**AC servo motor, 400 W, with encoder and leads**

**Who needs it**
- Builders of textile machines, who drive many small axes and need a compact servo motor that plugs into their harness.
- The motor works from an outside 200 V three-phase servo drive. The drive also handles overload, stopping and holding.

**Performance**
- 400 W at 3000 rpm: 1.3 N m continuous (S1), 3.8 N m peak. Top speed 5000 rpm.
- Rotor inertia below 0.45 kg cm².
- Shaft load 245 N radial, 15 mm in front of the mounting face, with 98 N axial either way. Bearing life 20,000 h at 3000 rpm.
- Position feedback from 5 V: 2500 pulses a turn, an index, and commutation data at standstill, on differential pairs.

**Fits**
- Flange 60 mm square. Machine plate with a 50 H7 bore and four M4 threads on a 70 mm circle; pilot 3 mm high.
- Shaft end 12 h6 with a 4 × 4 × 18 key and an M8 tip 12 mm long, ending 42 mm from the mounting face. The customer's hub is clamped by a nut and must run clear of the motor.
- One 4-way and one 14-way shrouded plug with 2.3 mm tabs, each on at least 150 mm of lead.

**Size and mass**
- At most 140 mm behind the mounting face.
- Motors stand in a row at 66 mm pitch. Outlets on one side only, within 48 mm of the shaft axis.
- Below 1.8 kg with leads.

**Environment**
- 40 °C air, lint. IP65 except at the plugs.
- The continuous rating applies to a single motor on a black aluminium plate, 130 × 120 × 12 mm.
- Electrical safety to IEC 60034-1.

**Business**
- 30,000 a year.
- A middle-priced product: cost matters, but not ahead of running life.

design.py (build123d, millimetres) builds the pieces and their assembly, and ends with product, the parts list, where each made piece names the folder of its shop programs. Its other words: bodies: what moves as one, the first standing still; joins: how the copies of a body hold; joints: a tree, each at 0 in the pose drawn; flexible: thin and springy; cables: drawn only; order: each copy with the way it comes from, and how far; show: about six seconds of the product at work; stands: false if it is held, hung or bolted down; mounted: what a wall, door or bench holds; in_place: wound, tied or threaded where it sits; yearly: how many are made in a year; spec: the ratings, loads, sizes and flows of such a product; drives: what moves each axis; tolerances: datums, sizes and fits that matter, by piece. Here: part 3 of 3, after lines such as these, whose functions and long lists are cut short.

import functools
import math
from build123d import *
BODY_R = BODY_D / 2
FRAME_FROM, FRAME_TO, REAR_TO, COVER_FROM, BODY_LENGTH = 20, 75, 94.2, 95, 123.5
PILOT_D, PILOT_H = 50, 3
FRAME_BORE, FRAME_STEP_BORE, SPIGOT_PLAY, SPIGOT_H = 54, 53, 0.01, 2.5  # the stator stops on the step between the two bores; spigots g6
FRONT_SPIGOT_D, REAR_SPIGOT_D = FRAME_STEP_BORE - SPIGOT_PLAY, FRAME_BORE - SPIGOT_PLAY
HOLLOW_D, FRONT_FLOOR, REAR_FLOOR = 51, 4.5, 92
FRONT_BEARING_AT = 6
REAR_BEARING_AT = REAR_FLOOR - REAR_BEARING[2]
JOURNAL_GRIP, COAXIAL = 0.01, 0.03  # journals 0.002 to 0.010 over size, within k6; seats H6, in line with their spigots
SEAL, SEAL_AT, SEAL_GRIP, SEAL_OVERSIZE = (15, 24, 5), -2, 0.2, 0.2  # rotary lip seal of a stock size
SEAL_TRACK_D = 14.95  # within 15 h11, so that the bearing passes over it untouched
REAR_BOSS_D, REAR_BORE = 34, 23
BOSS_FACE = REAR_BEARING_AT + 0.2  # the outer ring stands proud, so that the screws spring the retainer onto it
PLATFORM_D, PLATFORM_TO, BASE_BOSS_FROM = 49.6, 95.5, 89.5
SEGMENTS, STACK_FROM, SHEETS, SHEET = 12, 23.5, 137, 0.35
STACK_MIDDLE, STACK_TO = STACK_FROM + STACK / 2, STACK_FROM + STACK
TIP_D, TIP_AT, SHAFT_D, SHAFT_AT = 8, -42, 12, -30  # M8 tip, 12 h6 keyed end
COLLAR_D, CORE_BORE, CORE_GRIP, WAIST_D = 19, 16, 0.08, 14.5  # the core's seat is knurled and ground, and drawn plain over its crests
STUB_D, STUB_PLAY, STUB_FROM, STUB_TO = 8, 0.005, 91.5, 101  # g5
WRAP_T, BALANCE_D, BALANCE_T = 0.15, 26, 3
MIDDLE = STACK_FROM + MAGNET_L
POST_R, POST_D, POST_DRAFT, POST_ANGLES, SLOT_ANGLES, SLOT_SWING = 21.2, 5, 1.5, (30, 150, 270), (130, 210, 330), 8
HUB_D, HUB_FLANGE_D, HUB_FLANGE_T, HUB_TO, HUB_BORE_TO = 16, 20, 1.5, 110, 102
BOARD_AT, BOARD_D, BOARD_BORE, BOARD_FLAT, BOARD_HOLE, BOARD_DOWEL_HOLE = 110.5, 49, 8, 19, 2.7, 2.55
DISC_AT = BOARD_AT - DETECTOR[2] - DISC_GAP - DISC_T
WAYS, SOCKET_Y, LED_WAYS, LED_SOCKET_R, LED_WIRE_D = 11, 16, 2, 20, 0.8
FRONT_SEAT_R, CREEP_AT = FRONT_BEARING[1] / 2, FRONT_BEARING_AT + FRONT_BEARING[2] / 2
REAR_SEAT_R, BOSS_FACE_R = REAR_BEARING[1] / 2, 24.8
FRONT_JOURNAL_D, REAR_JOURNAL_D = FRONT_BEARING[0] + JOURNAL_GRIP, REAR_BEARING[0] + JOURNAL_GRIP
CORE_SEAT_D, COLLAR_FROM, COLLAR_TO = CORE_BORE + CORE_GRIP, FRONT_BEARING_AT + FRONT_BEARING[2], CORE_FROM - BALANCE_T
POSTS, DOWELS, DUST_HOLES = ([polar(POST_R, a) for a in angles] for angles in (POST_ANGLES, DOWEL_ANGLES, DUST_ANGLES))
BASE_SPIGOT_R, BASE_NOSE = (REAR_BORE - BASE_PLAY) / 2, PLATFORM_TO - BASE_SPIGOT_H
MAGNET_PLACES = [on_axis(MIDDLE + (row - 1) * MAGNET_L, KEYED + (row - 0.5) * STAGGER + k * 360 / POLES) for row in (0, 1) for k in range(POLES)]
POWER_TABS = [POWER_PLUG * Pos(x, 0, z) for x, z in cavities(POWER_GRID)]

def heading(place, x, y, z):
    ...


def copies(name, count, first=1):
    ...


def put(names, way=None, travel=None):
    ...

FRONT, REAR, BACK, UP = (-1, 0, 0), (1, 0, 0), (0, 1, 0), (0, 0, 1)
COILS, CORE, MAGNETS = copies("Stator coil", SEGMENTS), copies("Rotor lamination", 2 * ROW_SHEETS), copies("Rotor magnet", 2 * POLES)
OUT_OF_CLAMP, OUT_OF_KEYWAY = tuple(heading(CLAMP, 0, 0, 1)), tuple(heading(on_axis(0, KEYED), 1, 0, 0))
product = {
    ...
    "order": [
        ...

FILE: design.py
        {"group": "rear end", "steps": [
            put("Rear bracket-1"), put("Lead grommet-1", BACK, 10), put(["Rear bearing inner ring-1", "Rear bearing outer ring-1"], FRONT, 25), put("Bearing retainer-1", FRONT, 20),
            put(copies("Retainer screw, thread lock", 3), FRONT, 25), put("Earth lug-1", FRONT, 20), put("Earth lock washer-1", FRONT, 20), put("Earth screw-1", FRONT, 25)]},
        {"group": "rotor", "steps": [
            put("Shaft-1"), put("Balance ring-1", REAR, 85), *[put(sheet, REAR, 85) for sheet in CORE], put("Balance ring-2", REAR, 40),
            *[put(magnet, tuple(heading(place, 1, 0, 0)), 10) for magnet, place in zip(MAGNETS, MAGNET_PLACES)],
            {"put": ["Magnet wrap-1"], "in_place": "wound"}, put(["Front bearing inner ring-1", "Front bearing outer ring-1"], FRONT, 65)]},
        {"group": "front end", "steps": [put("Front bracket-1"), put("Wave washer-1", REAR, 25), put("Bearing O-ring-1", REAR, 15)]},
        {"group": "base", "steps": [put("Encoder base-1"), put(copies("Board dowel", 2), REAR, 8)]},
        {"group": "optics", "steps": [put("Dust ring-1"), put("Emitter-1", FRONT, 12)]},
        {"group": "hub", "steps": [put("Encoder hub-1"), put("Hub pin-1", OUT_OF_KEYWAY, 8)]},
        {"group": "board", "steps": [put("Encoder board-1"), put("Detector-1", FRONT, 5), put(["Board socket-1", "Emitter socket-1"], REAR, 8)]},
        # Both brackets go on with liquid sealant, which isn't drawn
        # The shaft is pressed into the rear bearing as the rotor enters; a sleeve backs the inner ring from behind
        # The power lead is soldered to the board first; it goes out through the grommet, and the rear bracket slides home along it
        put("Stator frame-1"), put("@core", REAR, 65), put("Connection board-1", REAR, 10), put("@rear end", REAR, 15),
        put("@rotor", FRONT, 90), put("@front end", FRONT, 70), put(copies("Tie screw", 4), FRONT, 90), put("Shaft seal-1", FRONT, 50),
        put(["Power lead collar-1", "Power lead bush-1"], BACK, 10), put("Outlet gasket-1", BACK, 15), put("Outlet cap-1", BACK, 15),
        put(copies("Cap lock washer", 2), BACK, 15), put(copies("Cap screw, thread lock", 2), BACK, 20),
        put("@base", REAR, 15), put(copies("Base screw, thread lock", 3), REAR, 25), put("@optics", REAR, 20), put(copies("Dust ring screw, thread lock", 2), REAR, 20),
        # The hub's pin clocks it to the poles, and the shaft is held at its keyway while the screw is tightened
        put("@hub", REAR, 25), put("Hub screw, thread lock-1", REAR, 20),
        # The shaft turns under a camera; the disc's lines are centred within 0.005 and its index is set over the pin before light cures the glue
        put("Encoder disc-1", REAR, 8),
        # With the board on its dowels, the base is turned in its slots until the commutation tracks agree with the winding, and locked through the board's three notches
        put("@board", REAR, 10), put(copies("Board screw, thread lock", 3), REAR, 15), put("Emitter plug-1", UP, 8), put("Board plug-1", BACK, 15),
        put("Cover gasket-1", REAR, 30), put("Encoder cover-1", REAR, 30), put(copies("Cover screw", 4), REAR, 45),
        put("Encoder lead bush-1", OUT_OF_CLAMP, 15), put("Lead clamp-1", OUT_OF_CLAMP, 15), put(copies("Clamp screw, thread lock", 2), OUT_OF_CLAMP, 15),
        put(["Power plug-1", *copies("Power plug terminal", len(POWER_TABS))], (0, -1, 0), 20), put(["Encoder plug-1", *copies("Encoder plug terminal", WAYS)], FRONT, 40),
        put(["Heat label-1", "Caution label-1", "Rating label-1"], UP, 10), put("Key-1", OUT_OF_KEYWAY, 10),
    ],
    "show": [{"move": {"shaft": 90}, "seconds": 0.8}, {"move": {"shaft": -90}, "seconds": 1}, {"move": {"shaft": 1080}, "seconds": 2.7, "steady": True}, {"move": {"shaft": 0}, "seconds": 1.5}],
    # Spigots, stub and journals are drawn at their upper limit, so that h6 and h5 on them give g6 (f6 on the encoder base), g5 and k6
    "tolerances": {
        "Stator frame": {"general": "ISO 2768-mK", "datums": [[BODY_R - 1.5, 0, FRAME_TO], [FRAME_BORE / 2, 0, STACK_TO]], "features": [
            {"at": [FRAME_BORE / 2, 0, STACK_TO], "size": "H6", "ra": 1.6},
            {"at": [FRAME_STEP_BORE / 2, 0, FRAME_FROM + 1.5], "size": "H6", "position": COAXIAL, "ra": 1.6},
            {"at": [(FRAME_BORE + FRAME_STEP_BORE) / 4, 0, STACK_FROM], "place": 0.05}, {"at": [BODY_R - 1.5, 0, FRAME_FROM], "place": 0.05}]},
        "Front bracket": {"general": "ISO 2768-mK", "datums": [[0, BODY_R - 2, FRAME_FROM], [FRONT_SPIGOT_D / 2, 0, FRAME_FROM + 1]], "features": [
            {"at": [FRONT_SPIGOT_D / 2, 0, FRAME_FROM + 1], "size": "h6", "ra": 1.6},
            {"at": [FRONT_SEAT_R, 0, FRONT_BEARING_AT + 1], "size": "H6", "position": COAXIAL, "ra": 0.8},
            {"at": [PILOT_D / 2, 0, -PILOT_H / 2], "size": "h7", "position": 0.04, "ra": 1.6},
            {"at": [SEAL[1] / 2, 0, 0], "size": "H8", "position": 0.05, "ra": 1.6},
            {"at": [0, BODY_R - 2, 0], "place": 0.05}, {"at": [FRONT_SEAT_R - 2, 0, FRONT_FLOOR], "place": 0.05}]},
        "Rear bracket": {"general": "ISO 2768-mK", "datums": [[BODY_R - 1.5, 0, FRAME_TO], [REAR_SPIGOT_D / 2, 0, FRAME_TO - 1]], "features": [
            {"at": [REAR_SPIGOT_D / 2, 0, FRAME_TO - 1], "size": "h6", "ra": 1.6},
            {"at": [REAR_SEAT_R, 0, REAR_BEARING_AT + 4], "size": "H6", "position": COAXIAL, "ra": 0.8},
            {"at": [REAR_BORE / 2, 0, REAR_FLOOR + 2], "size": "H7", "position": COAXIAL, "ra": 1.6},
            {"at": [REAR_SEAT_R - 1, 0, REAR_FLOOR], "place": 0.03}, {"at": [-REAR_SEAT_R - 1.5, 0, BOSS_FACE], "place": 0.03}, {"at": [REAR_SEAT_R, 0, PLATFORM_TO], "place": 0.03}]},

        "Shaft": {"general": "ISO 2768-mK", "datums": [[FRONT_JOURNAL_D / 2, 0, FRONT_BEARING_AT + 1], [REAR_JOURNAL_D / 2, 0, REAR_BEARING_AT + 1]], "features": [
            {"at": [-SHAFT_D / 2, 0, SHAFT_AT / 2], "size": "h6", "position": 0.02, "ra": 0.8},
            {"at": [SEAL_TRACK_D / 2, 0, 0], "size": "h8", "position": 0.02, "ra": 0.4},
            {"at": [FRONT_JOURNAL_D / 2, 0, FRONT_BEARING_AT + 1], "size": "h5", "ra": 0.4},
            {"at": [REAR_JOURNAL_D / 2, 0, REAR_BEARING_AT + 1], "size": "h5", "ra": 0.4},
            {"at": [-CORE_SEAT_D / 2, 0, MIDDLE], "size": "h7", "position": 0.02},
            {"at": [(STUB_PLAY - STUB_D) / 2, 0, STUB_FROM + 4], "size": "h5", "position": 0.01, "ra": 0.4}]},
        "Balance ring": {"general": "ISO 2768-mK", "datums": [[BALANCE_D / 2 - 2, 0, 0], [CORE_BORE / 2, 0, BALANCE_T / 2]], "features": [
            {"at": [CORE_BORE / 2, 0, BALANCE_T / 2], "size": "H7"}]},
        "Encoder base": {"general": "ISO 2768-mK", "datums": [[REAR_SEAT_R, 0, PLATFORM_TO], [BASE_SPIGOT_R, 0, PLATFORM_TO - 1]], "features": [
            {"at": [BASE_SPIGOT_R, 0, PLATFORM_TO - 1], "size": "h6", "ra": 1.6},
            *[{"at": [x, y, BOARD_AT - 2], "size": "H6", "position": 0.05} for x, y in DOWELS],
            {"at": [POST_D / 2 - 0.5, -POST_R, BOARD_AT], "place": 0.03}]},
        "Encoder hub": {"general": "ISO 2768-mK", "datums": [[HUB_D / 2 - 2, 0, REAR_FLOOR], [STUB_D / 2, 0, STUB_FROM + 4]], "features": [
            {"at": [STUB_D / 2, 0, STUB_FROM + 4], "size": "H6", "ra": 0.8}, {"at": [HUB_D / 2, 0, DISC_AT], "place": 0.03}]},
    },
    "stands": False,
    "mounted": ["Front bracket-1"],
    "spec": {
        "grams": 1600, "volts": 200, "watts": 400, "rpm": 5000, "ip": 65,  # mass with the leads; watts at the shaft; IP65 but for the plugs
        "mates": [["Front bracket-1", "PCD 70"], ["Shaft-1", "M8"]],
        "loads": [{"on": "Shaft-1", "newtons": 245, "way": [0, 0, -1], "at": [SHAFT_AT / 2, 0, BODY_R]}, {"on": "Shaft-1", "newtons": 98, "way": [1, 0, 0], "at": [SHAFT_AT, 0, BODY_R]}, {"joint": "shaft", "newton_metres": 3.8}],
    },
}
